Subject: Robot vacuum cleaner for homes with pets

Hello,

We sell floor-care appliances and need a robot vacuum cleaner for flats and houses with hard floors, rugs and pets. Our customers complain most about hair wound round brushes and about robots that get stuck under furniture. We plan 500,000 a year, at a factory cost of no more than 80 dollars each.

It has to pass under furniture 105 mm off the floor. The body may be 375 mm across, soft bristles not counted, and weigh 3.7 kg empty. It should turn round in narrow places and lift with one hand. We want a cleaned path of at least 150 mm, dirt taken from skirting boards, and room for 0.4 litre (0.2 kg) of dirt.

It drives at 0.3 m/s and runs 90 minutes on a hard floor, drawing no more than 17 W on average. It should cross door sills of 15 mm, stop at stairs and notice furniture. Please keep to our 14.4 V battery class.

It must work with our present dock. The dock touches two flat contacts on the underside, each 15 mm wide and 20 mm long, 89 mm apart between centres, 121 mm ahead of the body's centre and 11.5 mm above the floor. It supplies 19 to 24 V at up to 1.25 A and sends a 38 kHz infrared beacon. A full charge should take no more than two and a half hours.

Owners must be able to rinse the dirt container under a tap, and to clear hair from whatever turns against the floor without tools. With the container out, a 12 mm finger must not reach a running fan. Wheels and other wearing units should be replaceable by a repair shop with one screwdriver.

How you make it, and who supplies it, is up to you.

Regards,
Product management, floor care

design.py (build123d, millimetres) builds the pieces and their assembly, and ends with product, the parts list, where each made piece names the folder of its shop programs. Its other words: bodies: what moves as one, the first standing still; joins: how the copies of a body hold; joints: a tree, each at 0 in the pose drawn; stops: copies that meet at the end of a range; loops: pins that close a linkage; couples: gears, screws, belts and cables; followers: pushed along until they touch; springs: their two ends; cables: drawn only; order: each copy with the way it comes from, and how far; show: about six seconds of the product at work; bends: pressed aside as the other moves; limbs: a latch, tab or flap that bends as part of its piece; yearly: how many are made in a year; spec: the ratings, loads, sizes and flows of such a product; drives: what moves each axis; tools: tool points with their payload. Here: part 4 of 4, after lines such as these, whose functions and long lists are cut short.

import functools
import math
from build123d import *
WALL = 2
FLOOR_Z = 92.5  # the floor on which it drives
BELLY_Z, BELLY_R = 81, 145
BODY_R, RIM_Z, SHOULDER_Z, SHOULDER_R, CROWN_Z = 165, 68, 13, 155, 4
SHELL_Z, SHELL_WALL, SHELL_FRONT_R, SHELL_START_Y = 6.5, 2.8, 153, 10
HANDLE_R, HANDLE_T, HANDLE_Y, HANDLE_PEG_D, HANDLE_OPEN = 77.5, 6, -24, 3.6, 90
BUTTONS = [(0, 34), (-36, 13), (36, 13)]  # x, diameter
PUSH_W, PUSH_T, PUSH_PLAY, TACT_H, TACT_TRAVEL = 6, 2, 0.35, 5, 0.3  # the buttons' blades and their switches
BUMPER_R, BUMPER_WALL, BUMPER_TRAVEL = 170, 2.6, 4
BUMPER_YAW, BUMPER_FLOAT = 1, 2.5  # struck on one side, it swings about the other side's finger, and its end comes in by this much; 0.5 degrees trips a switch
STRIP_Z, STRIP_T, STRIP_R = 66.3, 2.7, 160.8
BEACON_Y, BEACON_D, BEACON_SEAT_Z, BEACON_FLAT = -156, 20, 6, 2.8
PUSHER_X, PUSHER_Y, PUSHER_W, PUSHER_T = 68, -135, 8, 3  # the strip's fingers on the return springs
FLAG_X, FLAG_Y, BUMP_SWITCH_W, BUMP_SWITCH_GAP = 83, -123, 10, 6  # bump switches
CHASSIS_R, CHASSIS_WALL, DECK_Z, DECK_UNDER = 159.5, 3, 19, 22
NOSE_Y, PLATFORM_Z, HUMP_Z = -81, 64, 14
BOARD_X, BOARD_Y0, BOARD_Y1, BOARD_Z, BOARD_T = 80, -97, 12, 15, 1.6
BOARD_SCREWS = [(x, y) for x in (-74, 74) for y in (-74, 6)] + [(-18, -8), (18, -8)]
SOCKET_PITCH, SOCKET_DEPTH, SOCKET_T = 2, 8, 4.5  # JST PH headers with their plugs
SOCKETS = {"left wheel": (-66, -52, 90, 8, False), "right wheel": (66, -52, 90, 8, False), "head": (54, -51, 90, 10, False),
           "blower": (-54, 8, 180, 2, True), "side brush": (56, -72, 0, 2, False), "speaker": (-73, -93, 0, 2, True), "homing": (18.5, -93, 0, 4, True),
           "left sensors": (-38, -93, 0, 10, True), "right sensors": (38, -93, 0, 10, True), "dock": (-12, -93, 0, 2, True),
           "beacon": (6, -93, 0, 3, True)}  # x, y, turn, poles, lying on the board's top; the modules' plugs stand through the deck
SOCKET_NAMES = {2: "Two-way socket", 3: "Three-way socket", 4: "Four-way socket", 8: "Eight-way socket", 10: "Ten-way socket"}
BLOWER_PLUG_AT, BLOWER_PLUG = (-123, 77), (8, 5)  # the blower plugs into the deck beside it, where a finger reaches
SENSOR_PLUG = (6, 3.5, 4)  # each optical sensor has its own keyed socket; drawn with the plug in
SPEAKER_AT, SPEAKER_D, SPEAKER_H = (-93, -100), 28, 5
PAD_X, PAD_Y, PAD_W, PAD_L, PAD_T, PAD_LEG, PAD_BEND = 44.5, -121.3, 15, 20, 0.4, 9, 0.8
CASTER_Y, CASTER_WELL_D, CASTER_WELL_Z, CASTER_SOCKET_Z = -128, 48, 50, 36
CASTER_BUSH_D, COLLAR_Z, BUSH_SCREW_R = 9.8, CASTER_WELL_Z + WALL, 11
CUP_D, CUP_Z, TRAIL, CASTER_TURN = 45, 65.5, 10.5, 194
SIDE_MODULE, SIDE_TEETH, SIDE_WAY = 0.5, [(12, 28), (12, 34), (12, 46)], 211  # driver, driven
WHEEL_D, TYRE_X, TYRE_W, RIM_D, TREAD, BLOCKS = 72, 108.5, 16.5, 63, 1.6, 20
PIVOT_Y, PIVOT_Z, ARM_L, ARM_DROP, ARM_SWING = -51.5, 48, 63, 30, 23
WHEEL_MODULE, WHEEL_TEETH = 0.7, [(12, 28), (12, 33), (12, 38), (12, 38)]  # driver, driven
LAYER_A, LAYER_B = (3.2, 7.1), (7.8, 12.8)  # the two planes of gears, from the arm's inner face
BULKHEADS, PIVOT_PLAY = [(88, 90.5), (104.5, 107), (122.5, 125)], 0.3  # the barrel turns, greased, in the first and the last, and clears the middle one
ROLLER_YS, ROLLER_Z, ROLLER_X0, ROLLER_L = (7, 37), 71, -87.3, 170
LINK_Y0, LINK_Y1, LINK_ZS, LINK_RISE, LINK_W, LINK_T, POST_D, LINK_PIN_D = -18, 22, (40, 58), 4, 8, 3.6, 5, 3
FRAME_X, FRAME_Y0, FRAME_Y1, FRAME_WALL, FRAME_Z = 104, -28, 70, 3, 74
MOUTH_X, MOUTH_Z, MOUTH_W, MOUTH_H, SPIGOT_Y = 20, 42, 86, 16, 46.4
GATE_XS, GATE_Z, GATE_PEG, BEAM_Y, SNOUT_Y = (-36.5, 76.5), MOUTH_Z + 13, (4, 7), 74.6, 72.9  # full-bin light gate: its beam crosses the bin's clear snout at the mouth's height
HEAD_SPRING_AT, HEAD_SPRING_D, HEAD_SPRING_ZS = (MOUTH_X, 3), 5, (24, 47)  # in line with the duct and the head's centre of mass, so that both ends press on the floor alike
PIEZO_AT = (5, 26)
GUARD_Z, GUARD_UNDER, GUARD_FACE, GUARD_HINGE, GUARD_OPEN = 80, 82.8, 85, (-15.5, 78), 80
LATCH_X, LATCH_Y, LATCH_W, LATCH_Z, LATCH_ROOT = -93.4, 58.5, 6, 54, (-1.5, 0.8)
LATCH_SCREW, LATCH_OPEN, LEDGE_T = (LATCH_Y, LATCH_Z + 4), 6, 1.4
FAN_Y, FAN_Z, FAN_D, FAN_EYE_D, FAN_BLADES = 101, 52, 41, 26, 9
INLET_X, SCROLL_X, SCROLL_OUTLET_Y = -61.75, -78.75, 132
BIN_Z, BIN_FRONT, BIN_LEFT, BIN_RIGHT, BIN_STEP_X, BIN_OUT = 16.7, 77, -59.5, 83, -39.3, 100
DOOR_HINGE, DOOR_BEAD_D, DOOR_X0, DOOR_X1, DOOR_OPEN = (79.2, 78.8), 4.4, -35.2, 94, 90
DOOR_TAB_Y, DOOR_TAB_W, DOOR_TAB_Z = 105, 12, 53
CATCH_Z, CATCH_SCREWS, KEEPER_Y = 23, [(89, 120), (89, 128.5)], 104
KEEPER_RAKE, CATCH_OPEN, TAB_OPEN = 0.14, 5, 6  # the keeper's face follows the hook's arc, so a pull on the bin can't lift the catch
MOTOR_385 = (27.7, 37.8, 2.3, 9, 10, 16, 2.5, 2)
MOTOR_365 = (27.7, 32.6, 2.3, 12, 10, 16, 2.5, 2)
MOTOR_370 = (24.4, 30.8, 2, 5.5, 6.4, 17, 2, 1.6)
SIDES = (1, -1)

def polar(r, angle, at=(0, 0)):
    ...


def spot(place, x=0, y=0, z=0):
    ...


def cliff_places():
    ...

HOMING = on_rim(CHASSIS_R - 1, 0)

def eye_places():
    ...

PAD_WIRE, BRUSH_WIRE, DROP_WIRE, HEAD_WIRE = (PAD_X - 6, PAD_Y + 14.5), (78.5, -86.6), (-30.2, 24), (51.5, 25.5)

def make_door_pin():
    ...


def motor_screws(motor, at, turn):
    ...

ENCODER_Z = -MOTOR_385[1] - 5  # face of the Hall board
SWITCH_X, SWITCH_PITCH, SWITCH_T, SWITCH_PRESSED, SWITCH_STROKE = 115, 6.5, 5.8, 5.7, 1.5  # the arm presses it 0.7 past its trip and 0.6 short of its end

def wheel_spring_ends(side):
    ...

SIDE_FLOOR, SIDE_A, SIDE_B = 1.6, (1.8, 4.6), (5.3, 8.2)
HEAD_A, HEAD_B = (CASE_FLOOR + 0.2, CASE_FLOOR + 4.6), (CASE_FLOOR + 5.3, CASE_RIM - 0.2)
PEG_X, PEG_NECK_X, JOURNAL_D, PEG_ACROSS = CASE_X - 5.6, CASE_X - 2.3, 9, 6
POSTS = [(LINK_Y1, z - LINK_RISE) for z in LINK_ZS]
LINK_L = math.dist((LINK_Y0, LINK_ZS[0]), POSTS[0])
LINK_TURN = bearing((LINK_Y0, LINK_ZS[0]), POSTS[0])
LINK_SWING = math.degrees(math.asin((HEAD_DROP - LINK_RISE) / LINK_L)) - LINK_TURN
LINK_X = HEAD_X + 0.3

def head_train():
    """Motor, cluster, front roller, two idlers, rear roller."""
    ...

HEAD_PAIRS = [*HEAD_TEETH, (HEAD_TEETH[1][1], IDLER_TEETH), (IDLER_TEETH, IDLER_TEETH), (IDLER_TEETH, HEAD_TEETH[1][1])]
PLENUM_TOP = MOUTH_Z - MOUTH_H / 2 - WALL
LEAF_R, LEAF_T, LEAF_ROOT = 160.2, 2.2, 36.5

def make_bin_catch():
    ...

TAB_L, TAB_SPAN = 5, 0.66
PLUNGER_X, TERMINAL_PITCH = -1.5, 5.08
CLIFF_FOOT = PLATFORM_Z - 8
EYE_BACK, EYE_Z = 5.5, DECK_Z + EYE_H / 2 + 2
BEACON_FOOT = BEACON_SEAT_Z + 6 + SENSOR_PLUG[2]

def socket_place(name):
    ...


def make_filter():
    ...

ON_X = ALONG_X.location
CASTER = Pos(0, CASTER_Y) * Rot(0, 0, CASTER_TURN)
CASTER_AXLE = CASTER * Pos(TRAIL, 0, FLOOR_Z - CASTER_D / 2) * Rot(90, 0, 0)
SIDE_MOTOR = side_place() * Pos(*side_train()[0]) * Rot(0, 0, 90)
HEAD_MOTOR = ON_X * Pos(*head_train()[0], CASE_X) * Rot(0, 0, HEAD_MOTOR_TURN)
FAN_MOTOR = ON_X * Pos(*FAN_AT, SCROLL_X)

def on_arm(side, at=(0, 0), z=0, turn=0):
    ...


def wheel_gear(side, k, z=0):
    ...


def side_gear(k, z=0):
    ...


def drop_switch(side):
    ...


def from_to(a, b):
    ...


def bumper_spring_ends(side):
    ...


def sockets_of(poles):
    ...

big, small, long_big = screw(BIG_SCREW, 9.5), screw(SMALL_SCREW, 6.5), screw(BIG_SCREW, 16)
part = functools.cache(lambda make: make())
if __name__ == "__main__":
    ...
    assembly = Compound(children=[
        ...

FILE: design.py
        *[from_to((x, *DOOR_HINGE), (0, *DOOR_HINGE)) * part(make_door_pin) for x in (BIN_STEP_X + 0.8, 97.3)],  # Door pin
        Pos() * make_bin_catch(),  # Bin catch-1
        *[Pos(*at, CATCH_Z + WALL) * small for at in CATCH_SCREWS],  # Catch screw
        ON_X * make_filter(),  # Filter-1
    ])


# ======== The product

def copies(name, count):
    return [f"{name}-{k + 1}" for k in range(count)]


def ones(*names):
    return [f"{name}-1" for name in names]


def way(place, x=0, y=0, z=1):
    return [round(a - b, 5) for a, b in zip((place * Pos(x, y, z)).position, place.position)]


def made(name, material, finish, **more):
    return {name: {"folder": name.lower().replace(" ", "_"), "material": material, "finish": finish, **more}}


def bought(name, what, material=None, finish=None, grams=None, **more):
    entry = {"bought": what, "material": material, "finish": finish, "grams": grams, **more}
    return {name: {key: value for key, value in entry.items() if value is not None}}


def motor_entries(name, what, motor, grams):
    threads = [{"male": False, "d": motor[6], "pitch": 0.45 if motor[6] > 2 else 0.4, "from": [*at, 0], "to": [*at, -3.5]} for at in motor_screws(motor, (0, 0), 0)]
    return bought(name, what, "steel", "zinc steel", grams, threads=threads) | bought(name + " shaft", what, "steel", "steel", round(0.0062 * motor[2] ** 2 * (motor[1] + motor[3] + 2), 1))


def put(names, direction=None, travel=None, **more):
    step = {"put": [names] if isinstance(names, str) else names, **more}
    return step | ({"from": list(direction), "travel": travel} if direction else {})


def group(name, *steps):
    return {"group": name, "steps": list(steps)}


def hinge(name, on, at, axis, **more):
    return {"name": name, "type": "hinge", "on": on, "moves": name, "at": list(at), "axis": list(axis), **more}


def mesh(follows, drive, pair, between):
    """follows carries the driver of the pair, and drive the gear that it drives."""
    return {"follows": follows, "drive": drive, "ratio": -pair[1] / pair[0], "between": between}


def cable(d, colour, *stations, body="frame"):
    """Stations are (point, direction), or (body, point, direction)."""
    rows = [(body, *s) if len(s) == 2 else s for s in stations]
    return {"d": d, "finish": colour + " plastic", "through": [[on, [round(v, 2) for v in at], list(direction)] for on, at, direction in rows]}


def lead(name, pole=None):
    """Where a wire leaves a plug on the main board."""
    poles, place = SOCKETS[name][3], socket_place(name)
    return spot(place, 0 if pole is None else SOCKET_PITCH * (pole - (poles - 1) / 2), 0, SOCKET_DEPTH), way(place)


def lead_at_pin(name, number):
    """The same by the pin's number on the board, which counts from the other end."""
    return lead(name, SOCKETS[name][3] - number)


def motor_tab(place, motor, side):
    return spot(place, side * motor[0] * TAB_SPAN / 2, 0, -motor[1] - TAB_L)


X, Y, Z, BACK_X, BACK_Y, BACK_Z = (1, 0, 0), (0, 1, 0), (0, 0, 1), (-1, 0, 0), (0, -1, 0), (0, 0, -1)

BLACK, GLOSS, WHITE, GREEN = "#262628 plastic", "#0e0e10 plastic", "#ecebe4 plastic", "#55c334 plastic"
POM = "acetal (POM)"

pieces = {}
for name in ("Chassis", "Top shell", "Bumper", "Bumper strip", "Bottom cover", "Head frame", "Head housing", "Head gear case", "Head gear cover", "Scroll", "Inlet plate", "Bin", "Encoder cap"):
    pieces |= made(name, "PC-ABS", BLACK)
for name in ("Right wheel housing", "Left wheel housing", "Side gear case", "Side gear lid", "Wheel hub", "Idle cap", "Front drive cap", "Rear drive cap"):
    pieces |= made(name, "PC-ABS", "#48494d plastic")
for name in ("Right arm", "Left arm", "Right arm lid", "Left arm lid", "Handle"):
    pieces |= made(name, "PC-ABS", GLOSS)
for name in ("Wheel pinion", "Second wheel gear", "Axle gear", "Side pinion", "Second side gear", "Head pinion", "Front roller gear", "Rear roller gear"):
    pieces |= made(name, POM, WHITE)
for name in ("First wheel gear", "Third wheel gear", "First side gear", "Brush gear", "Head cluster gear", "Idler gear"):
    pieces |= made(name, "PA6", WHITE)
for name in ("Caster cup", "Caster bush", "Head link", "Bearing block", "Bin catch"):
    pieces |= made(name, POM, BLACK)
for name in ("Wheel gear pin", "Side gear pin", "Head gear pin", "Guard pin", "Door pin", "Link pin", "Roller shaft"):
    pieces |= made(name, "stainless steel 304", "steel")
for name in ("Wheel spring", "Bumper spring", "Head spring"):
    pieces |= made(name, "spring steel", "steel")
for entry in (
        made("Faceplate", "ABS", "#b5a68e paint"), made("Centre panel", "PC", GLOSS), made("Clean button", "PC", "#b9b9bb plastic"), made("Small button", "PC", BLACK),  # the panel is smoked and the middle button translucent
        made("Bumper window", "PC", GLOSS), made("Beacon lens", "PC", GLOSS), made("Charging pad", "brass C260", "nickel"), made("Main board", "FR4", "green"),
        made("Caster stem", "cold-heading steel C10C", "zinc steel"), made("Caster roller", "PA6", "#38383a plastic"), made("Wheel axle", "cold-heading steel C10C", "zinc steel"),
        made("Tyre", "TPU", "#504c4d rubber"), made("Brush hub", "ABS", GREEN), made("Brush arm", "TPE", "#e6c78c rubber"), made("Duct", "silicone", "#55565a rubber", flexible=True),
        made("Front sheath", "TPU", "#3f7340 rubber"), made("Rear sheath", "TPU", "#7ad646 rubber"), made("Roller foam", "foam", "grey foam"),
        made("Guard", "PC-ABS", BLACK), made("Guard latch", POM, GREEN), made("Impeller", "PA6-GF30", WHITE), made("Blower gasket", "foam", "black foam"), made("Bin door", "PC", "#554f54 plastic"),
        made("Bin snout", "PC", "clear"), made("Door seal", "rubber EPDM", "#55565a rubber", flexible=True),
        motor_entries("Wheel motor", "brushed DC motor 385 with knurled shaft and rear shaft, 12 V, 9500 rpm, stall 0.05 N m at 4.3 A", MOTOR_385, 75),
        motor_entries("Roller motor", "brushed DC motor 385 with knurled shaft, 12 V, 9500 rpm, stall 0.05 N m at 4.3 A", MOTOR_385, 75),
        motor_entries("Blower motor", "brushed DC motor 365 with knurled shaft, 14.4 V, 18000 rpm, 9 W", MOTOR_365, 62),
        motor_entries("Brush motor", "brushed DC motor 370 with knurled shaft, 12 V, 9000 rpm, stall 0.018 N m at 1.5 A", MOTOR_370, 51),
        bought("Battery", "lithium-ion pack 4S 14.4 V 1800 mAh with protection board and thermistor", "ABS", "#a9c85a plastic", 235),
        bought("Battery connector", "blade connector 5-way 7 A, board mounted", "PBT", "black plastic", 2.5),
        *[bought(name, f"JST PH header and plug, {poles}-way, 2 A", "PA6", WHITE, 0.15 * poles) for poles, name in SOCKET_NAMES.items()],
        *[bought(name, "SMD push switch, 6 mm square and 5 mm high, 50 mA 12 V", "PA6", "black plastic", grams) for name, grams in (("Tact switch", 0.25), ("Tact plunger", 0.05))],
        bought("Cliff sensor", "infrared reflex sensor module 3.3 V in a clear case, with JST ZH 3-way socket", "PC", "#55565c plastic", 3),
        bought("Proximity sensor", "infrared reflex sensor pair 3.3 V in a holder, with JST ZH 3-way socket", "ABS", "black plastic", 1.2),
        bought("Homing receiver", "pair of infrared receivers 38 kHz 3.3 V in a holder, with JST ZH 4-way socket", "ABS", "black plastic", 1.5),
        bought("Blower socket", "panel-mount wire-to-wire connector, 2-way, 3 A", "PA6", WHITE, 0.8),
        bought("Bump switch", "slotted optical switch 3.3 V, 6 mm gap, with JST ZH 3-way socket", "PC", "black plastic", 1.2),
        bought("Bin sensor", "infrared light gate 3.3 V, emitter or receiver in a holder", "PC", GLOSS, 1.6),
        bought("Beacon receiver", "infrared receiver module 38 kHz 3.3 V, with JST ZH 3-way socket", "epoxy", "black plastic", 0.5),
        bought("Dirt sensor", "piezo disc 20 mm", "brass", "brass", 0.9),
        bought("Speaker", "mylar-cone speaker 28 mm, 32 ohm, 0.25 W", "zinc steel", "zinc steel", 5.5),
        bought("Encoder board", "Hall encoder board 3.3 V for a 385 motor, with 6-way plug", "FR4", "green", 1.5),
        bought("Encoder magnet", "ferrite encoder magnet 11 x 1.7, 8 poles", "ferrite", "dark grey", 0.8),
        bought("Drop switch", "subminiature long-stroke microswitch 12.8 x 6.5 x 5.8, travel 2.1, trips at 0.8, 0.1 A 30 V", "pbt", "black plastic", 0.5),
        bought("Switch plunger", "subminiature long-stroke microswitch 12.8 x 6.5 x 5.8, travel 2.1, trips at 0.8, 0.1 A 30 V", "pbt", "red plastic", 0.01),
        bought("Axle bush", "sintered bronze bush 4 x 8 x 8", "sintered bronze SINT-A50, oil-soaked", "bronze, brass-coloured", 2),
        bought("Filter", "pleated filter cartridge 45 x 48 x 17 in a frame", "PP", "#6c6d73 plastic", 14),
        bought("Tuft", "nylon bristle tuft, 0.2 mm filaments", "PA6", "#c9b9aa plastic", 0.2, flexible=True),
        bought("Stem clip", "DIN6799 4"), bought("Caster axle", "ISO2338 3x28"),
        *[bought(f"{name} screw", "TAPPING 2.9x9.5", finish="blackened steel") for name in ("Shell", "Cover", "Module", "Frame", "Blower", "Caster")],
        *[bought(f"{name} screw", "TAPPING 2.2x6.5", finish="blackened steel") for name in ("Panel", "Strip", "Board", "Pad", "Lid", "Latch", "Catch")],
        bought("Side case screw", "TAPPING 2.9x9.5"), bought("Side lid screw", "TAPPING 2.9x16"), bought("Gear case screw", "TAPPING 2.2x19"), bought("Switch screw", "TAPPING 1.9x10"),
        # the motors' screws come with a locking patch; the others lock in the threads that they form
        bought("Brush motor screw", "ISO7045 M2x4"), bought("Wheel motor screw", "ISO7045 M2.5x6"), *[bought(f"{name} motor screw", "ISO7045 M2.5x5") for name in ("Roller", "Blower")]):
    pieces |= entry

SOCKET_COPIES = [c for poles, name in SOCKET_NAMES.items() for c in copies(name, len(sockets_of(poles)))]
LINKS = ["upper right link", "lower right link", "upper left link", "lower left link"]
ROLLERS = [("front", "Front", 1), ("rear", "Rear", 2)]
roller_copies = lambda word, n: [f"{word} sheath-1", f"{word} drive cap-1", f"Roller shaft-{n}", f"Idle cap-{n}", f"Roller foam-{2 * n - 1}", f"Roller foam-{2 * n}"]
train = head_train()

bodies = {
    "frame": ["Chassis-1"],
    "handle": ["Handle-1"],
    "bumper": ones("Bumper", "Bumper window", "Bumper strip", "Beacon lens", "Beacon receiver") + copies("Strip screw", 10),
    "caster": ones("Caster cup", "Caster stem", "Stem clip", "Caster axle"),
    "caster roller": ["Caster roller-1"],
    "side brush": ones("Brush gear", "Brush hub") + copies("Brush arm", 3) + copies("Tuft", 3),
    "second side gear": ["Second side gear-1"],
    "first side gear": ["First side gear-1"],
    "brush rotor": ones("Brush motor shaft", "Side pinion"),
    **{name: [f"Head link-{k + 1}"] for k, name in enumerate(LINKS)},
    "head": ones("Head housing", "Dirt sensor", "Head gear case", "Head gear cover", "Roller motor", "Guard latch", "Latch screw")
    + copies("Gear case screw", 2) + copies("Head gear pin", 5) + copies("Roller motor screw", 2) + copies("Bearing block", 2),
    **{f"{which} roller": roller_copies(word, n) + [f"{word} roller gear-1"] for which, word, n in ROLLERS},
    "first idler": ["Idler gear-1"],
    "second idler": ["Idler gear-2"],
    "head cluster": ["Head cluster gear-1"],
    "roller rotor": ones("Roller motor shaft", "Head pinion"),
    "guard": ["Guard-1"] + copies("Guard pin", 2),
    "blower": ones("Blower motor shaft", "Impeller"),
    "bin": ones("Bin", "Bin snout", "Bin catch", "Filter") + copies("Door pin", 2) + copies("Catch screw", 2),
    "bin door": ones("Bin door", "Door seal"),
}

joins = [
    ["Faceplate-1", "Top shell-1", "snap"], ["Bumper window-1", "Bumper-1", "glue"], ["Beacon lens-1", "Bumper-1", "glue"],
    *[[c, "Chassis-1", "snap"] for c in copies("Cliff sensor", 4) + copies("Bump switch", 2) + ["Blower socket-1"]],
    *[[c, "Chassis-1", "glue"] for c in copies("Proximity sensor", 6) + ones("Homing receiver", "Speaker")],
    *[[c, "Main board-1", "solder"] for c in SOCKET_COPIES + copies("Tact switch", 3) + ["Battery connector-1"]],
    ["Caster stem-1", "Caster cup-1", "press"], ["Caster axle-1", "Caster cup-1", "snap"],
    *[[c, "Side gear case-1", "press"] for c in copies("Side gear pin", 2)], ["Side pinion-1", "Brush motor shaft-1", "press"],
    ["Brush hub-1", "Brush gear-1", "snap"], *[[c, "Brush hub-1", "snap"] for c in copies("Brush arm", 3)], *[[f"Brush arm-{n}", f"Tuft-{n}", "overmould"] for n in (1, 2, 3)],
    *[[c, "Head frame-1", "press"] for c in copies("Link pin", 6)], *[[c, "Head frame-1", "snap"] for c in copies("Bin sensor", 2) + ["Duct-1"]],
    ["Dirt sensor-1", "Head housing-1", "glue"], ["Head pinion-1", "Roller motor shaft-1", "press"],
    *[[c, "Head gear cover-1", "press"] for c in copies("Head gear pin", 5)], *[[c, "Guard-1", "press"] for c in copies("Guard pin", 2)],
    ["Inlet plate-1", "Scroll-1", "weld"], ["Bin snout-1", "Bin-1", "weld"],  # ultrasonic
    ["Door seal-1", "Bin door-1", "glue"],
    ["Blower gasket-1", "Inlet plate-1", "glue"], ["Impeller-1", "Blower motor shaft-1", "press"],
    *[[c, "Bin-1", "press"] for c in copies("Door pin", 2)],
    ["Filter-1", "Bin-1", "press"],  # it wedges by hand in its tapered pocket and pulls out again; in use the gasket holds it home
]
for which, word, n in ROLLERS:
    joins += [[cap, *to] for cap in (f"{word} drive cap-1", f"Idle cap-{n}") for to in ((f"Roller shaft-{n}", "press"), (f"{word} sheath-1", "glue"))]
    joins += [[f"Roller foam-{k}", f"Roller shaft-{n}", "press"] for k in (2 * n - 1, 2 * n)]

joints = [
    hinge("handle", "frame", (0, HANDLE_Y, HANDLE_T / 2), X, range=[0, HANDLE_OPEN], lifted=True, holds_by="hand"),
    {"name": "bumper", "type": "turn-slide", "on": "frame", "moves": "bumper", "at": [0, PUSHER_Y, STRIP_Z], "axis": list(Y), "about": list(Z),
     "range": {"slide": [0, BUMPER_TRAVEL], "turn": [-BUMPER_YAW, BUMPER_YAW]}, "after": {"bumper.slide": (PUSHER_X + PUSHER_W / 2) * math.sin(math.radians(BUMPER_YAW))}},
    hinge("caster", "frame", (0, CASTER_Y, COLLAR_Z - 8), Z),
    hinge("caster roller", "caster", spot(CASTER_AXLE), way(CASTER_AXLE)),
    *[hinge(name, "frame", spot(side_gear(k, SIDE_A[1])), Z) for k, name in enumerate(("brush rotor", "first side gear", "second side gear", "side brush"))],
    hinge(LINKS[1], "frame", (LINK_X + 2, LINK_Y0, LINK_ZS[1]), X, range=[0, LINK_SWING]) | {"name": "head lift"},
    *[hinge(LINKS[k], "frame", (s * (LINK_X + 2), LINK_Y0, LINK_ZS[k % 2]), X) for k, s in ((0, 1), (2, -1), (3, -1))],
    hinge("head", LINKS[1], (LINK_X + 2, *POSTS[1]), X),
    *[hinge(name, "head", (HEAD_A[1], *at), X) for name, at in zip(("roller rotor", "head cluster", "front roller", "first idler", "second idler", "rear roller"), train)],
    hinge("guard", "head", (0, *GUARD_HINGE), X, range=[0, GUARD_OPEN], after={"guard latch": LATCH_OPEN}, holds_by=["Guard latch-1", "Guard-1"]),
    hinge("blower", "frame", spot(FAN_MOTOR), X),
    {"name": "bin", "type": "slide", "on": "frame", "moves": "bin", "at": [MOUTH_X, BIN_FRONT + 20, DECK_Z], "axis": list(Y), "range": [0, BIN_OUT], "comes_out": True,
     "after": {"bin catch": CATCH_OPEN}, "holds_by": ["Bin catch-1", "Chassis-1"]},
    hinge("bin door", "bin", (MOUTH_X, *DOOR_HINGE), X, range=[0, DOOR_OPEN], after={"door tab": TAB_OPEN}, holds_by=["Bin door-1", "Bin-1"]),
]
limbs = [
    {"name": "guard latch", "of": "Guard latch-1", "box": [[LATCH_X - 6, LATCH_Y - 4, LATCH_Z + 12], [LATCH_X + 3, LATCH_Y + 4, FLOOR_Z]], "at": [LATCH_X, LATCH_Y, LATCH_Z + 12], "axis": [0, -1, 0], "range": [0, LATCH_OPEN]},
    {"name": "bin catch", "of": "Bin catch-1", "box": [[96, 90, BIN_Z - 1], [140, 130, RIM_Z]], "at": [*polar(LEAF_R, 90 - LEAF_ROOT - 0.5), CATCH_Z], "axis": [0, 0, -1], "range": [0, CATCH_OPEN]},
    {"name": "door tab", "of": "Bin door-1", "box": [[BIN_RIGHT - 1, DOOR_TAB_Y - 7, DOOR_TAB_Z - 1], [BIN_RIGHT + 2, DOOR_TAB_Y + 7, 77]], "at": [BIN_RIGHT + 0.6, DOOR_TAB_Y, 77], "axis": [0, -1, 0], "range": [0, TAB_OPEN]},
]
loops = [{"between": [LINKS[k], "head"], "at": [s * (LINK_X + 2), *POSTS[k % 2]], "axis": list(X)} for k, s in ((0, 1), (2, -1), (3, -1))]
stops = [{"joint": "head lift", "at": 0, "between": ["Head housing-1", "Head frame-1"]}, {"joint": "head lift", "at": LINK_SWING, "between": ["Head link-1", "Link pin-3"]},
         *[{"joint": "bumper.slide", "at": at, "between": ["Bumper strip-1", "Chassis-1"]} for at in (0, BUMPER_TRAVEL)]]
couples = [
    mesh("second side gear", "side brush", SIDE_TEETH[2], ones("Second side gear", "Brush gear")),
    mesh("first side gear", "second side gear", SIDE_TEETH[1], ones("First side gear", "Second side gear")),
    mesh("brush rotor", "first side gear", SIDE_TEETH[0], ones("Side pinion", "First side gear")),
    mesh("head cluster", "front roller", HEAD_PAIRS[1], ones("Head cluster gear", "Front roller gear")),
    mesh("roller rotor", "head cluster", HEAD_PAIRS[0], ones("Head pinion", "Head cluster gear")),
    mesh("first idler", "front roller", HEAD_PAIRS[2][::-1], ["Idler gear-1", "Front roller gear-1"]),
    mesh("second idler", "first idler", HEAD_PAIRS[3], ["Idler gear-2", "Idler gear-1"]),
    mesh("rear roller", "second idler", HEAD_PAIRS[4][::-1], ["Rear roller gear-1", "Idler gear-2"]),
]
springs = [{"copy": "Head spring-1", "from": ["frame", [*HEAD_SPRING_AT, HEAD_SPRING_ZS[0]]], "to": ["head", [*HEAD_SPRING_AT, HEAD_SPRING_ZS[1]]]}]
# Drives: rollers 6.04 : 1, side brush 25.3 : 1, wheels 64.3 : 1. A 385 motor gives 0.012 N m an ampere, and a gear stage passes 94 %.
# The wheels slip at 0.4 N m (0.85 A). The peaks are the bridges' limits: wheels 1.2 A, rollers 2 A, side brush 0.8 A (30 MPa in its last teeth). The blower peaks below stall.
# At its rated torque, on carpet, the roller motor's winding (2.8 ohm) loses 2.7 W; a wheel motor's loses 2 W while its wheel slips.
drives = [{"joint": "front roller", "by": ones("Roller motor", "Roller motor shaft"), "rated": 0.05, "peak": 0.11, "speed": 8000},
          {"joint": "side brush", "by": ones("Brush motor", "Brush motor shaft"), "rated": 0.05, "peak": 0.2, "speed": 1900},
          {"joint": "blower", "by": ones("Blower motor", "Blower motor shaft"), "rated": 0.004, "peak": 0.02, "speed": 90000}]
followers, wheel_steps = [], []

for n, (name, copy, (x, d)) in enumerate(zip(("clean", "home", "spot"), ["Clean button-1"] + copies("Small button", 2), BUTTONS), 1):
    bodies |= {f"{name} button": [copy], f"{name} switch": [f"Tact plunger-{n}"]}
    joints += [{"name": body, "type": "slide", "on": "frame", "moves": body, "at": [x, 0, z], "axis": list(Z), "range": [0, play + TACT_TRAVEL]}
               for body, z, play in ((f"{name} button", SHELL_Z, PUSH_PLAY), (f"{name} switch", BOARD_Z - 2.5, 0))]
    followers.append({"joint": f"{name} switch", "between": [f"Tact plunger-{n}", copy], "toward": -1})

for n, (side, hand) in enumerate(zip(SIDES, ("right", "left")), 1):
    of = lambda *names: [f"{name}-{n}" for name in names]
    several = lambda name, count: copies(name, count * n)[-count:]
    arm, wheel, out, back = f"{hand} arm", f"{hand} wheel", (side, 0, 0), (-side, 0, 0)
    case, lid, housing = ones(f"{hand.title()} arm", f"{hand.title()} arm lid", f"{hand.title()} wheel housing")
    stages = [f"{hand} rotor", f"{hand} first gear", f"{hand} second gear", f"{hand} third gear", wheel]
    gears = of("Wheel pinion", "First wheel gear", "Second wheel gear", "Third wheel gear", "Axle gear")
    bodies |= {name: [copy] for name, copy in zip(stages, gears)}
    bodies[stages[0]] += of("Wheel motor shaft", "Encoder magnet")
    bodies[wheel] += of("Wheel axle", "Wheel hub", "Tyre")
    bodies[arm] = [case, lid] + of("Wheel motor", "Encoder board", "Encoder cap", "Axle bush") + several("Lid screw", 3) + several("Wheel motor screw", 2) + several("Wheel gear pin", 3)
    bodies[f"{hand} drop switch"] = of("Switch plunger")
    joins += [[c, case, "press"] for c in of("Axle bush") + several("Wheel gear pin", 3)] + [of("Encoder cap") + [case, "snap"]]
    joins += [of("Wheel pinion", "Wheel motor shaft") + ["press"], of("Encoder magnet", "Wheel motor shaft") + ["glue"], of("Encoder board", "Wheel motor") + ["solder"],
              of("Axle gear", "Wheel axle") + ["press"], of("Wheel hub", "Wheel axle") + ["press"], of("Tyre", "Wheel hub") + ["overmould"]]
    joints += [hinge(arm, "frame", (side * BULKHEADS[2][0], PIVOT_Y, PIVOT_Z), X, range=[-ARM_SWING, 0]),
               *[hinge(name, arm, spot(wheel_gear(side, k, LAYER_A[0])), X) for k, name in enumerate(stages)],
               {"name": f"{hand} drop switch", "type": "slide", "on": "frame", "moves": f"{hand} drop switch", "at": spot(drop_switch(side), PLUNGER_X, 4, SWITCH_T / 2), "axis": list(BACK_Y), "range": [0, SWITCH_STROKE]}]
    followers.append({"joint": f"{hand} drop switch", "between": of("Switch plunger") + [case], "toward": 1})
    stops += [{"joint": arm, "at": at, "between": [case, housing]} for at in (-ARM_SWING, 0)]
    couples += [mesh(stages[k], stages[k + 1], WHEEL_TEETH[k], gears[k:k + 2]) for k in (3, 2, 1, 0)]
    springs += [{"copy": f"Wheel spring-{n}", "from": [arm, list(wheel_spring_ends(side)[0])], "to": ["frame", list(wheel_spring_ends(side)[1])]},
                {"copy": f"Bumper spring-{n}", "from": ["bumper", list(bumper_spring_ends(side)[0])], "to": ["frame", list(bumper_spring_ends(side)[1])]}]
    drives.append({"joint": wheel, "by": of("Wheel motor", "Wheel motor shaft"), "rated": 0.4, "peak": 0.62, "speed": 480})
    wheel_steps += [
        group(wheel, put(of("Wheel hub")), put(of("Tyre"), in_place="poured"), put(of("Wheel axle"), back, 35)),  # the tyre is injected round the hub
        group(f"{hand} motor", put(of("Wheel motor", "Wheel motor shaft")), put(of("Encoder magnet"), back, 8), put(of("Encoder board"), back, 8)),
        group(arm, put(case), put(of("Axle bush"), back, 12), put(several("Wheel gear pin", 3), out, 25), put(f"@{hand} motor", back, 55), put(several("Wheel motor screw", 2), out, 20), put(gears[0], out, 20),
              put([gears[1], gears[3]], out, 15), put(gears[2], out, 15), put(f"@{wheel}", back, 35), put(gears[4], out, 15), put(lid, out, 10), put(several("Lid screw", 3), out, 10)),
        group(f"{hand} module", put(housing), put(of("Drop switch", "Switch plunger"), Z, 60), put(several("Switch screw", 2), Z, 60), put(f"@{arm}", out, 60),
              put(of("Encoder cap"), back, 15), put(of("Wheel spring"), out, 20)),
        put(f"@{hand} module", Z, 80), put(several("Module screw", 3), Z, 70)]

order = [
    put("Chassis-1"),
    group("caster roller", put("Caster roller-1"), put("Caster axle-1", way(CASTER_AXLE), 30)),
    group("caster", put("Caster cup-1"), put("Caster stem-1", BACK_Z, 15), put("Caster bush-1", BACK_Z, 25), put("Stem clip-1", way(CASTER, -1, 0, 0), 9)),
    put("@caster", Z, 50), put("Caster screw-1", Z, 40), put("@caster roller", Z, 30),
    # the harness is laid from the top; a lead is drawn through its sensor's hole and plugged on before the sensor snaps in
    put(copies("Cliff sensor", 4) + copies("Bump switch", 2) + copies("Charging pad", 2) + ones("Speaker", "Blower socket"), Z, 30), put(copies("Pad screw", 4), Z, 20),
    put(copies("Proximity sensor", 6) + ["Homing receiver-1"], BACK_Z, 30),
    group("board", put("Main board-1"), put([c for c, name in zip(SOCKET_COPIES, sorted(SOCKETS, key=lambda k: SOCKETS[k][3])) if SOCKETS[name][4]], BACK_Z, 10),
          *[put([f"Tact switch-{n}", f"Tact plunger-{n}"], BACK_Z, 10) for n in (1, 2, 3)],
          put([c for c, name in zip(SOCKET_COPIES, sorted(SOCKETS, key=lambda k: SOCKETS[k][3])) if not SOCKETS[name][4]] + ["Battery connector-1"], Z, 15)),
    put("@board", BACK_Z, 25), put(copies("Board screw", len(BOARD_SCREWS)), BACK_Z, 15),
    group("top", put("Top shell-1"), put(["Handle-1", "Clean button-1"] + copies("Small button", 2), BACK_Z, 15), put("Centre panel-1", BACK_Z, 15), put(copies("Panel screw", 4), Z, 15)),
    put("@top", BACK_Z, 70), put(copies("Shell screw", 4), BACK_Z, 20), put("Faceplate-1", BACK_Z, 15),
    group("bumper", put("Bumper-1"), put("Bumper window-1", BACK_Y, 130), put("Beacon receiver-1", BACK_Z, 15), put("Beacon lens-1", BACK_Z, 10)),
    # the beacon's lead went on the board before the top shell and hangs out at the nose; it is plugged into the receiver as the bumper is offered up
    put("@bumper", BACK_Y, 190), put(copies("Bumper spring", 2), Z, 20), put("Bumper strip-1", Z, 35), put(copies("Strip screw", 10), Z, 15),
    *wheel_steps,
    group("side drive", put("Side gear case-1"), put(ones("Brush motor", "Brush motor shaft"), BACK_Z, 15), put(copies("Brush motor screw", 2) + copies("Side gear pin", 2) + ["Side pinion-1"], Z, 15),
          put(ones("First side gear", "Brush gear"), Z, 15), put("Second side gear-1", Z, 20), put("Side gear lid-1", Z, 15)),
    put("@side drive", Z, 50), put(ones("Side lid screw", "Side case screw"), Z, 25),
    group("roller motor", put(ones("Roller motor", "Roller motor shaft")), put("Head pinion-1", X, 10)),
    group("gear case", put("Head gear case-1"), put("@roller motor", BACK_X, 15), put(copies("Roller motor screw", 2), X, 15)),
    group("gearbox", put("Head gear cover-1"), put(copies("Head gear pin", 5), BACK_X, 15), put("Head cluster gear-1", BACK_X, 15), put(["Front roller gear-1", "Idler gear-2"], BACK_X, 15),
          put(["Rear roller gear-1", "Idler gear-1"], BACK_X, 15), put("@gear case", BACK_X, 20)),
    *[group(f"{which} roller", put(f"Roller shaft-{n}"), put(f"Roller foam-{2 * n - 1}", BACK_X, 90), put(f"Roller foam-{2 * n}", X, 90), put(f"{word} sheath-1", X, 180),
            put(f"Idle cap-{n}", BACK_X, 20), put(f"{word} drive cap-1", X, 20), put(f"Bearing block-{n}", BACK_X, 10)) for which, word, n in ROLLERS],
    group("head", put("Head housing-1"), put("Dirt sensor-1", BACK_Z, 10), put("@gearbox", X, 50), put(copies("Gear case screw", 2), X, 25),
          *[put(f"@{which} roller", turn={"at": [PEG_NECK_X + 0.5, y, ROLLER_Z], "axis": list(Y), "angle": 7}, path=[[-6, 0, 0.8], [0, 0, 40]]) for (which, word, n), y in zip(ROLLERS, ROLLER_YS)],
          put("Guard-1", Z, 20), put("Guard pin-1", X, 10), put("Guard pin-2", BACK_X, 10), put("Guard latch-1", Z, 35), put("Latch screw-1", BACK_X, 15),
          put(["Head link-1", "Head link-2"], X, 10), put(["Head link-3", "Head link-4"], BACK_X, 10),
          put("Head spring-1", BACK_Z, 15), put("Head frame-1", BACK_Z, 60), put(copies("Link pin", 3), X, 10), put(copies("Link pin", 6)[3:], BACK_X, 10),
          put("Duct-1", Y, 30), put(copies("Bin sensor", 2), Y, 15)),
    put("@head", Z, 90), put(copies("Frame screw", 4), Z, 60),
    group("blower", put("Scroll-1"), put(ones("Blower motor", "Blower motor shaft"), BACK_X, 20), put(copies("Blower motor screw", 2), X, 20), put("Impeller-1", X, 15),
          put("Inlet plate-1", X, 15), put("Blower gasket-1", X, 5)),
    put("@blower", Z, 65), put(copies("Blower screw", 2), Z, 55),
    put("Battery-1", Z, 65), put("Bottom cover-1", Z, 55), put(copies("Cover screw", 5), Z, 20),
    *[group(f"brush arm {n}", put(f"Tuft-{n}"), put(f"Brush arm-{n}", in_place="poured")) for n in (1, 2, 3)],  # the arm is injected round its tuft
    group("brush", put("Brush hub-1"), *[put(f"@brush arm {n}", Z, 10) for n in (1, 2, 3)]),
    put("@brush", Z, 15),
    group("door", put("Bin door-1"), put("Door seal-1", BACK_Z, 15)),
    group("bin", put("Bin-1"), put("Bin snout-1", BACK_Y, 10), put("Bin catch-1", Z, 60), put(copies("Catch screw", 2), Z, 60), put("@door", Z, 35), put("Door pin-1", BACK_X, 10), put("Door pin-2", X, 10), put("Filter-1", BACK_X, 20)),
    put("@bin", Y, BIN_OUT),
]

# Supply rails
#   VBAT 14.4 V from the battery through the blade connector and a 5 A fuse: all five motor drivers
#   DOCK 19 to 24 V, 1.25 A from the two pads ("dock" plug) through a 2 A fuse: a CN3704 charger (0.17 A to wake a flat pack, then 1.1 A, then 16.8 V),
#     which needs no processor and reads the pack's thermistor
#   3V3 0.5 A from a step-down converter behind a 1 A fuse, fed by diodes from VBAT and from DOCK: processor with radio, lamps
#   IR, switched from 3V3: all emitters, pulsed, so that each sensor is read lit and dark; AUX, switched from 3V3: encoders and receivers. Asleep, the robot takes 0.3 mA
# Power on a hard floor, for which the run time is given: blower at 15000 rpm 5.2 W, rollers at 0.015 N m 4.3 W, wheels at 0.05 N m 2 x 1.4 W, side brush 1.2 W,
#   logic 0.8 W, drivers 0.7 W: 15 W, so 90 minutes take 22.5 of the pack's 25.9 Wh. On deep carpet, at the rated torques, it takes 30 W and runs 45 minutes
# Loads and their cables
#   each wheel motor: a DRV8871 bridge limited to 1.2 A, which the processor cuts when the encoder stands still;
#     its "wheel" plug also takes the encoder and the wheel-drop switch, so the module comes out with one plug:
#     pins 1 and 2 motor, 3 to 6 encoder, 7 and 8 to the switch's normally open and common terminals
#   roller motor: a DRV8231A bridge limited to 2 A, from the "head" plug, which also takes the dirt sensor and the full-bin gate
#   side brush motor: a DRV8231A bridge limited to 0.8 A, from its own plug. Both bridges report their current: the processor backs a jammed brush off, then stops it.
#     Resettable fuses stand behind it: 1.25 A for the rollers, 0.35 A for the side brush
#   blower motor: a MOSFET and a 0.75 A resettable fuse, from the "blower" plug through the socket in the deck
#   cliff, proximity and bump sensors: processor inputs, from the two "sensors" plugs; each supply and ground pole has one wire, spliced to three sensors:
#     pins 1 and 9 supply, 2 and 10 ground, 3, 5 and 7 proximity, 4 and 8 cliff, 6 bump. A sensor's cable is drawn from its signal's pin
#   beacon receiver, homing receivers, speaker: their own plugs; the middle button or a dropped wheel halts the drives
# A wheel's six cores and each optical sensor's three or four are drawn as one cable (a bump switch's as two wires), all without their service loops
PLUG_L = SENSOR_PLUG[2]
cables = []

for side, hand in zip(SIDES, ("right", "left")):
    out, back, wire, first = (side, 0, 0), (-side, 0, 0), "red" if side > 0 else "black", (1 + side) // 2
    cables.append(cable(3, "black", lead_at_pin(f"{hand} wheel", 3.5), ((side * 66, PIVOT_Y + 1, 36), Z), (f"{hand} arm", spot(on_arm(side), z=ENCODER_Z - 6), out), (f"{hand} arm", spot(on_arm(side), z=ENCODER_Z - 2.6), out)))
    y, z = DROP_WIRE
    for k, s in enumerate(SIDES):
        cables.append(cable(1, "white", lead_at_pin(f"{hand} wheel", 7 + k), ((side * (72 - s), -53, z + 5), (0, 1, -0.2)), ((side * 76, -35, z + 3 + 0.7 * s), (side, 1, -0.3)),
                            ((side * 88, y, z + 0.7 * s), out), ((side * 107, y, z + 0.7 * s), out), (spot(drop_switch(side), -TERMINAL_PITCH * k, -5, SWITCH_T / 2), BACK_Y)))
    plug = functools.partial(lead_at_pin, f"{hand} sensors")
    front, flank = cliff_places()[1 - first::2]
    eyes = eye_places()[1 - first::2]
    to_eye = lambda k, *via: cable(1.4, "orange", plug(3 + 2 * k), *via, (spot(eyes[k], 0, EYE_BACK + PLUG_L, EYE_Z), way(eyes[k], 0, -1, 0)))
    rising = lambda number: ((plug(number)[0][0], -105, 20), (0, -1, 1.5))
    cables += [to_eye(0, rising(3)), cable(1.4, "blue", plug(4), rising(4), (spot(front, 0, 6, 40), (0, -0.3, 1)), (spot(front, z=CLIFF_FOOT - PLUG_L), Z)),
               to_eye(1, ((side * 50, -114, 18), (side, -0.4, 0.3))),
               *[cable(1.2, "yellow", plug(n), ((side * 54, -113 + s, 30), (side, -0.4, 0.8)), ((side * (FLAG_X - 1.5 * s), FLAG_Y, PLATFORM_Z - 10 - PLUG_L), Z)) for s, n in ((-1, 6), (1, 10))],
               to_eye(2, ((side * 54, -112, 14), out), ((side * 95, -110, 18), (side, 0.5, 0.3))),
               cable(1.4, "blue", plug(8), ((side * 54, -111, 11), out), ((side * 105, -100, 14), (side, 0.7, 0)), (spot(flank, -side * 14, 0, 15), way(flank, side, 0, 0.3)), (spot(flank, z=28), Z), (spot(flank, z=CLIFF_FOOT - PLUG_L), Z))]
    x, y = PAD_WIRE
    cables.append(cable(1.4, wire, lead("dock", first), ((side * 20 - 6, -104, 28), (side, 0, 0.8)), ((side * x, y, 58), Z), ((side * x, y, BELLY_Z - PAD_LEG), Z)))
    x, y = BRUSH_WIRE[0] + 0.65 * side, BRUSH_WIRE[1] + 0.25 * side
    cables.append(cable(1.2, wire, lead("side brush", first), ((63 + side, -73 + side, 60), (0.6, -0.3, 1)), ((73 + 0.5 * side, -81.5 + 0.6 * side, 68), (1, -1, 0)), ((x, y, 62), BACK_Z), ((x, y, 30), BACK_Z),
                        (motor_tab(SIDE_MOTOR, MOTOR_370, side), Z)))
    x, y = BLOWER_PLUG_AT
    cables.append(cable(1.4, wire, lead("blower", first), ((-66 - side, 50, 14), (-0.4, 1, 0)), ((-92, 72 - side, 13), (-1, 0.2, 0)), ((x + 10, y - side, 11), (-1, 0.1, 0)), ((x, y - side, DECK_Z - 3.5), (-0.5, 0, 1))))
    cables.append(cable(1.4, wire, ((x + 2 * side, y, DECK_UNDER + 10), Z), ((x + 6 + side, y + 8 + side, 38), (0.2, 1, 0.3)),
                        ((SCROLL_X - MOTOR_365[1] - TAB_L + 1, FAN_Y + side * MOTOR_365[0] * TAB_SPAN / 2, FAN_Z - 1.4), Z)))
    # the head's six wires lie in two rows in the frame's notch
    x, z = HEAD_WIRE
    notch = lambda k: [((x + 2.4 * k, -38, 33 + side), (0, 1, -0.6)), ((x + 2.4 * k, FRAME_Y0 + 1, z + 1.2 * side), Y)]
    cables.append(cable(1.4, wire, lead("head", 8 + first), *notch(-1), ((34 - side, -16, 28 + side), (-1, 0.3, 0.4)), ("head", motor_tab(HEAD_MOTOR, MOTOR_385, side), X)))
    gate = GATE_XS[first]
    cables.append(cable(1.2, "white", lead("head", 3 + 2 * side), *notch(1), ((60 if first else 20, -12, 26), (side, 1, 0)), ((gate, 10, 27), Y), ((gate, 48, 30), (0, 1, 0.4)), ((gate, 59, GATE_Z - 8), (0, 0.3, 1)),
                        ((gate, FRAME_Y1 - 3.85, GATE_Z), Y)))
    cables.append(cable(1, wire, lead("head", 4 - first), *notch(0), ((30 - side, 8 - side, 26), (-0.8, 1, 0)), ("head", [PIEZO_AT[0] - 2 * side, PIEZO_AT[1] - 4, PLENUM_TOP - 0.7], (0, 1, 0.6))))
    cables.append(cable(1.2, wire, lead("speaker", first), ((SPEAKER_AT[0] + 6 + side, SPEAKER_AT[1] - 4, 30), (-0.3, 0, 1)), ((SPEAKER_AT[0] + 2 * side, SPEAKER_AT[1], PLATFORM_Z - 2.5), Z)))
cables.append(cable(1.6, "grey", lead("beacon"), ((10, -120, 18), (0, -1, 0.3)), ((5, -144, 18), (-0.3, -1, 0)), ("bumper", [0, BEACON_Y + 1, BEACON_FOOT], (0, -1, -0.5))))
cables.append(cable(1.6, "grey", lead("homing"), ((14, -125, 24), (-0.3, -1, 0.2)), (spot(HOMING, 0, EYE_BACK + PLUG_L, EYE_Z), BACK_Y)))

running = lambda turns: {"front roller": -720 * turns, "side brush": -360 * turns, "blower": 1080 * turns}
RIDE = math.degrees(math.asin((FLOOR_Z - WHEEL_D / 2 - PIVOT_Z) / ARM_L)) - ARM_DROP
HEAD_RIDE = math.degrees(math.asin((FLOOR_Z - GUARD_FACE - LINK_RISE) / LINK_L)) - LINK_TURN  # the guard on the floor
show = [
    {"move": {"clean button": PUSH_PLAY + TACT_TRAVEL}, "seconds": 0.2},
    {"move": {"clean button": 0, "right arm": RIDE, "left arm": RIDE, "head lift": HEAD_RIDE, "caster": 90 - CASTER_TURN}, "seconds": 1},
    {"move": {"right wheel": -360, "left wheel": -360, "caster roller": 1080, **running(1)}, "seconds": 1.8, "steady": True},
    {"move": {"bumper.slide": BUMPER_TRAVEL, "right wheel": -400, "left wheel": -400, **running(1.2)}, "seconds": 0.4, "steady": True},
    {"move": {"bumper.slide": 0, "right wheel": -580, "left wheel": -220, "caster": -CASTER_TURN, **running(2)}, "seconds": 1.2, "steady": True},
    {"move": {"right arm": 0, "left arm": 0, "head lift": 0, "bin catch": CATCH_OPEN}, "seconds": 0.7},
    {"move": {"bin": 70}, "seconds": 0.8},
    {"move": {"bin": 0}, "seconds": 0.8},
    {"move": {"bin catch": 0}, "seconds": 0.2},
]

product = {
    "name": "Robot vacuum cleaner with two rubber rollers",
    "yearly": 500000,
    "pieces": pieces, "bodies": bodies, "joins": joins, "joints": joints, "limbs": limbs, "loops": loops, "stops": stops, "couples": couples, "followers": followers,
    "bends": [["Duct-1", "Head housing-1"], ["Duct-1", "Bin snout-1"], ["Door seal-1", "Bin-1"]],  # the tufts also bend, on the floor and on a fully dropped right wheel; they are drawn straight
    "springs": springs, "drives": drives, "cables": cables, "order": order, "show": show,
    "tools": [{"on": "Bin-1", "at": [MOUTH_X, 115, MOUTH_Z], "payload_kg": 0.2}],  # 0.4 litre of dirt
    "spec": {"size": [2 * BUMPER_R, None, None], "grams": 3280, "volts": 14.4, "watts": 17, "run_hours": 1.5,
             # the blower draws about 1 kPa; the air's way is given in two parts, before and behind the filter's paper
             "flows": [{"of": "air", "bar": 0.01, "in": [MOUTH_X, LINK_Y1, ROLLER_Z - 14], "out": [BIN_STEP_X + 6, FAN_Y + 8, FAN_Z], "bore": 8},
                       {"of": "air", "bar": 0.01, "in": [INLET_X - 1, FAN_Y + 8, FAN_Z], "out": [SCROLL_X + 8, SCROLL_OUTLET_Y - 2, FAN_Z - 23.5], "bore": 5}]},
}
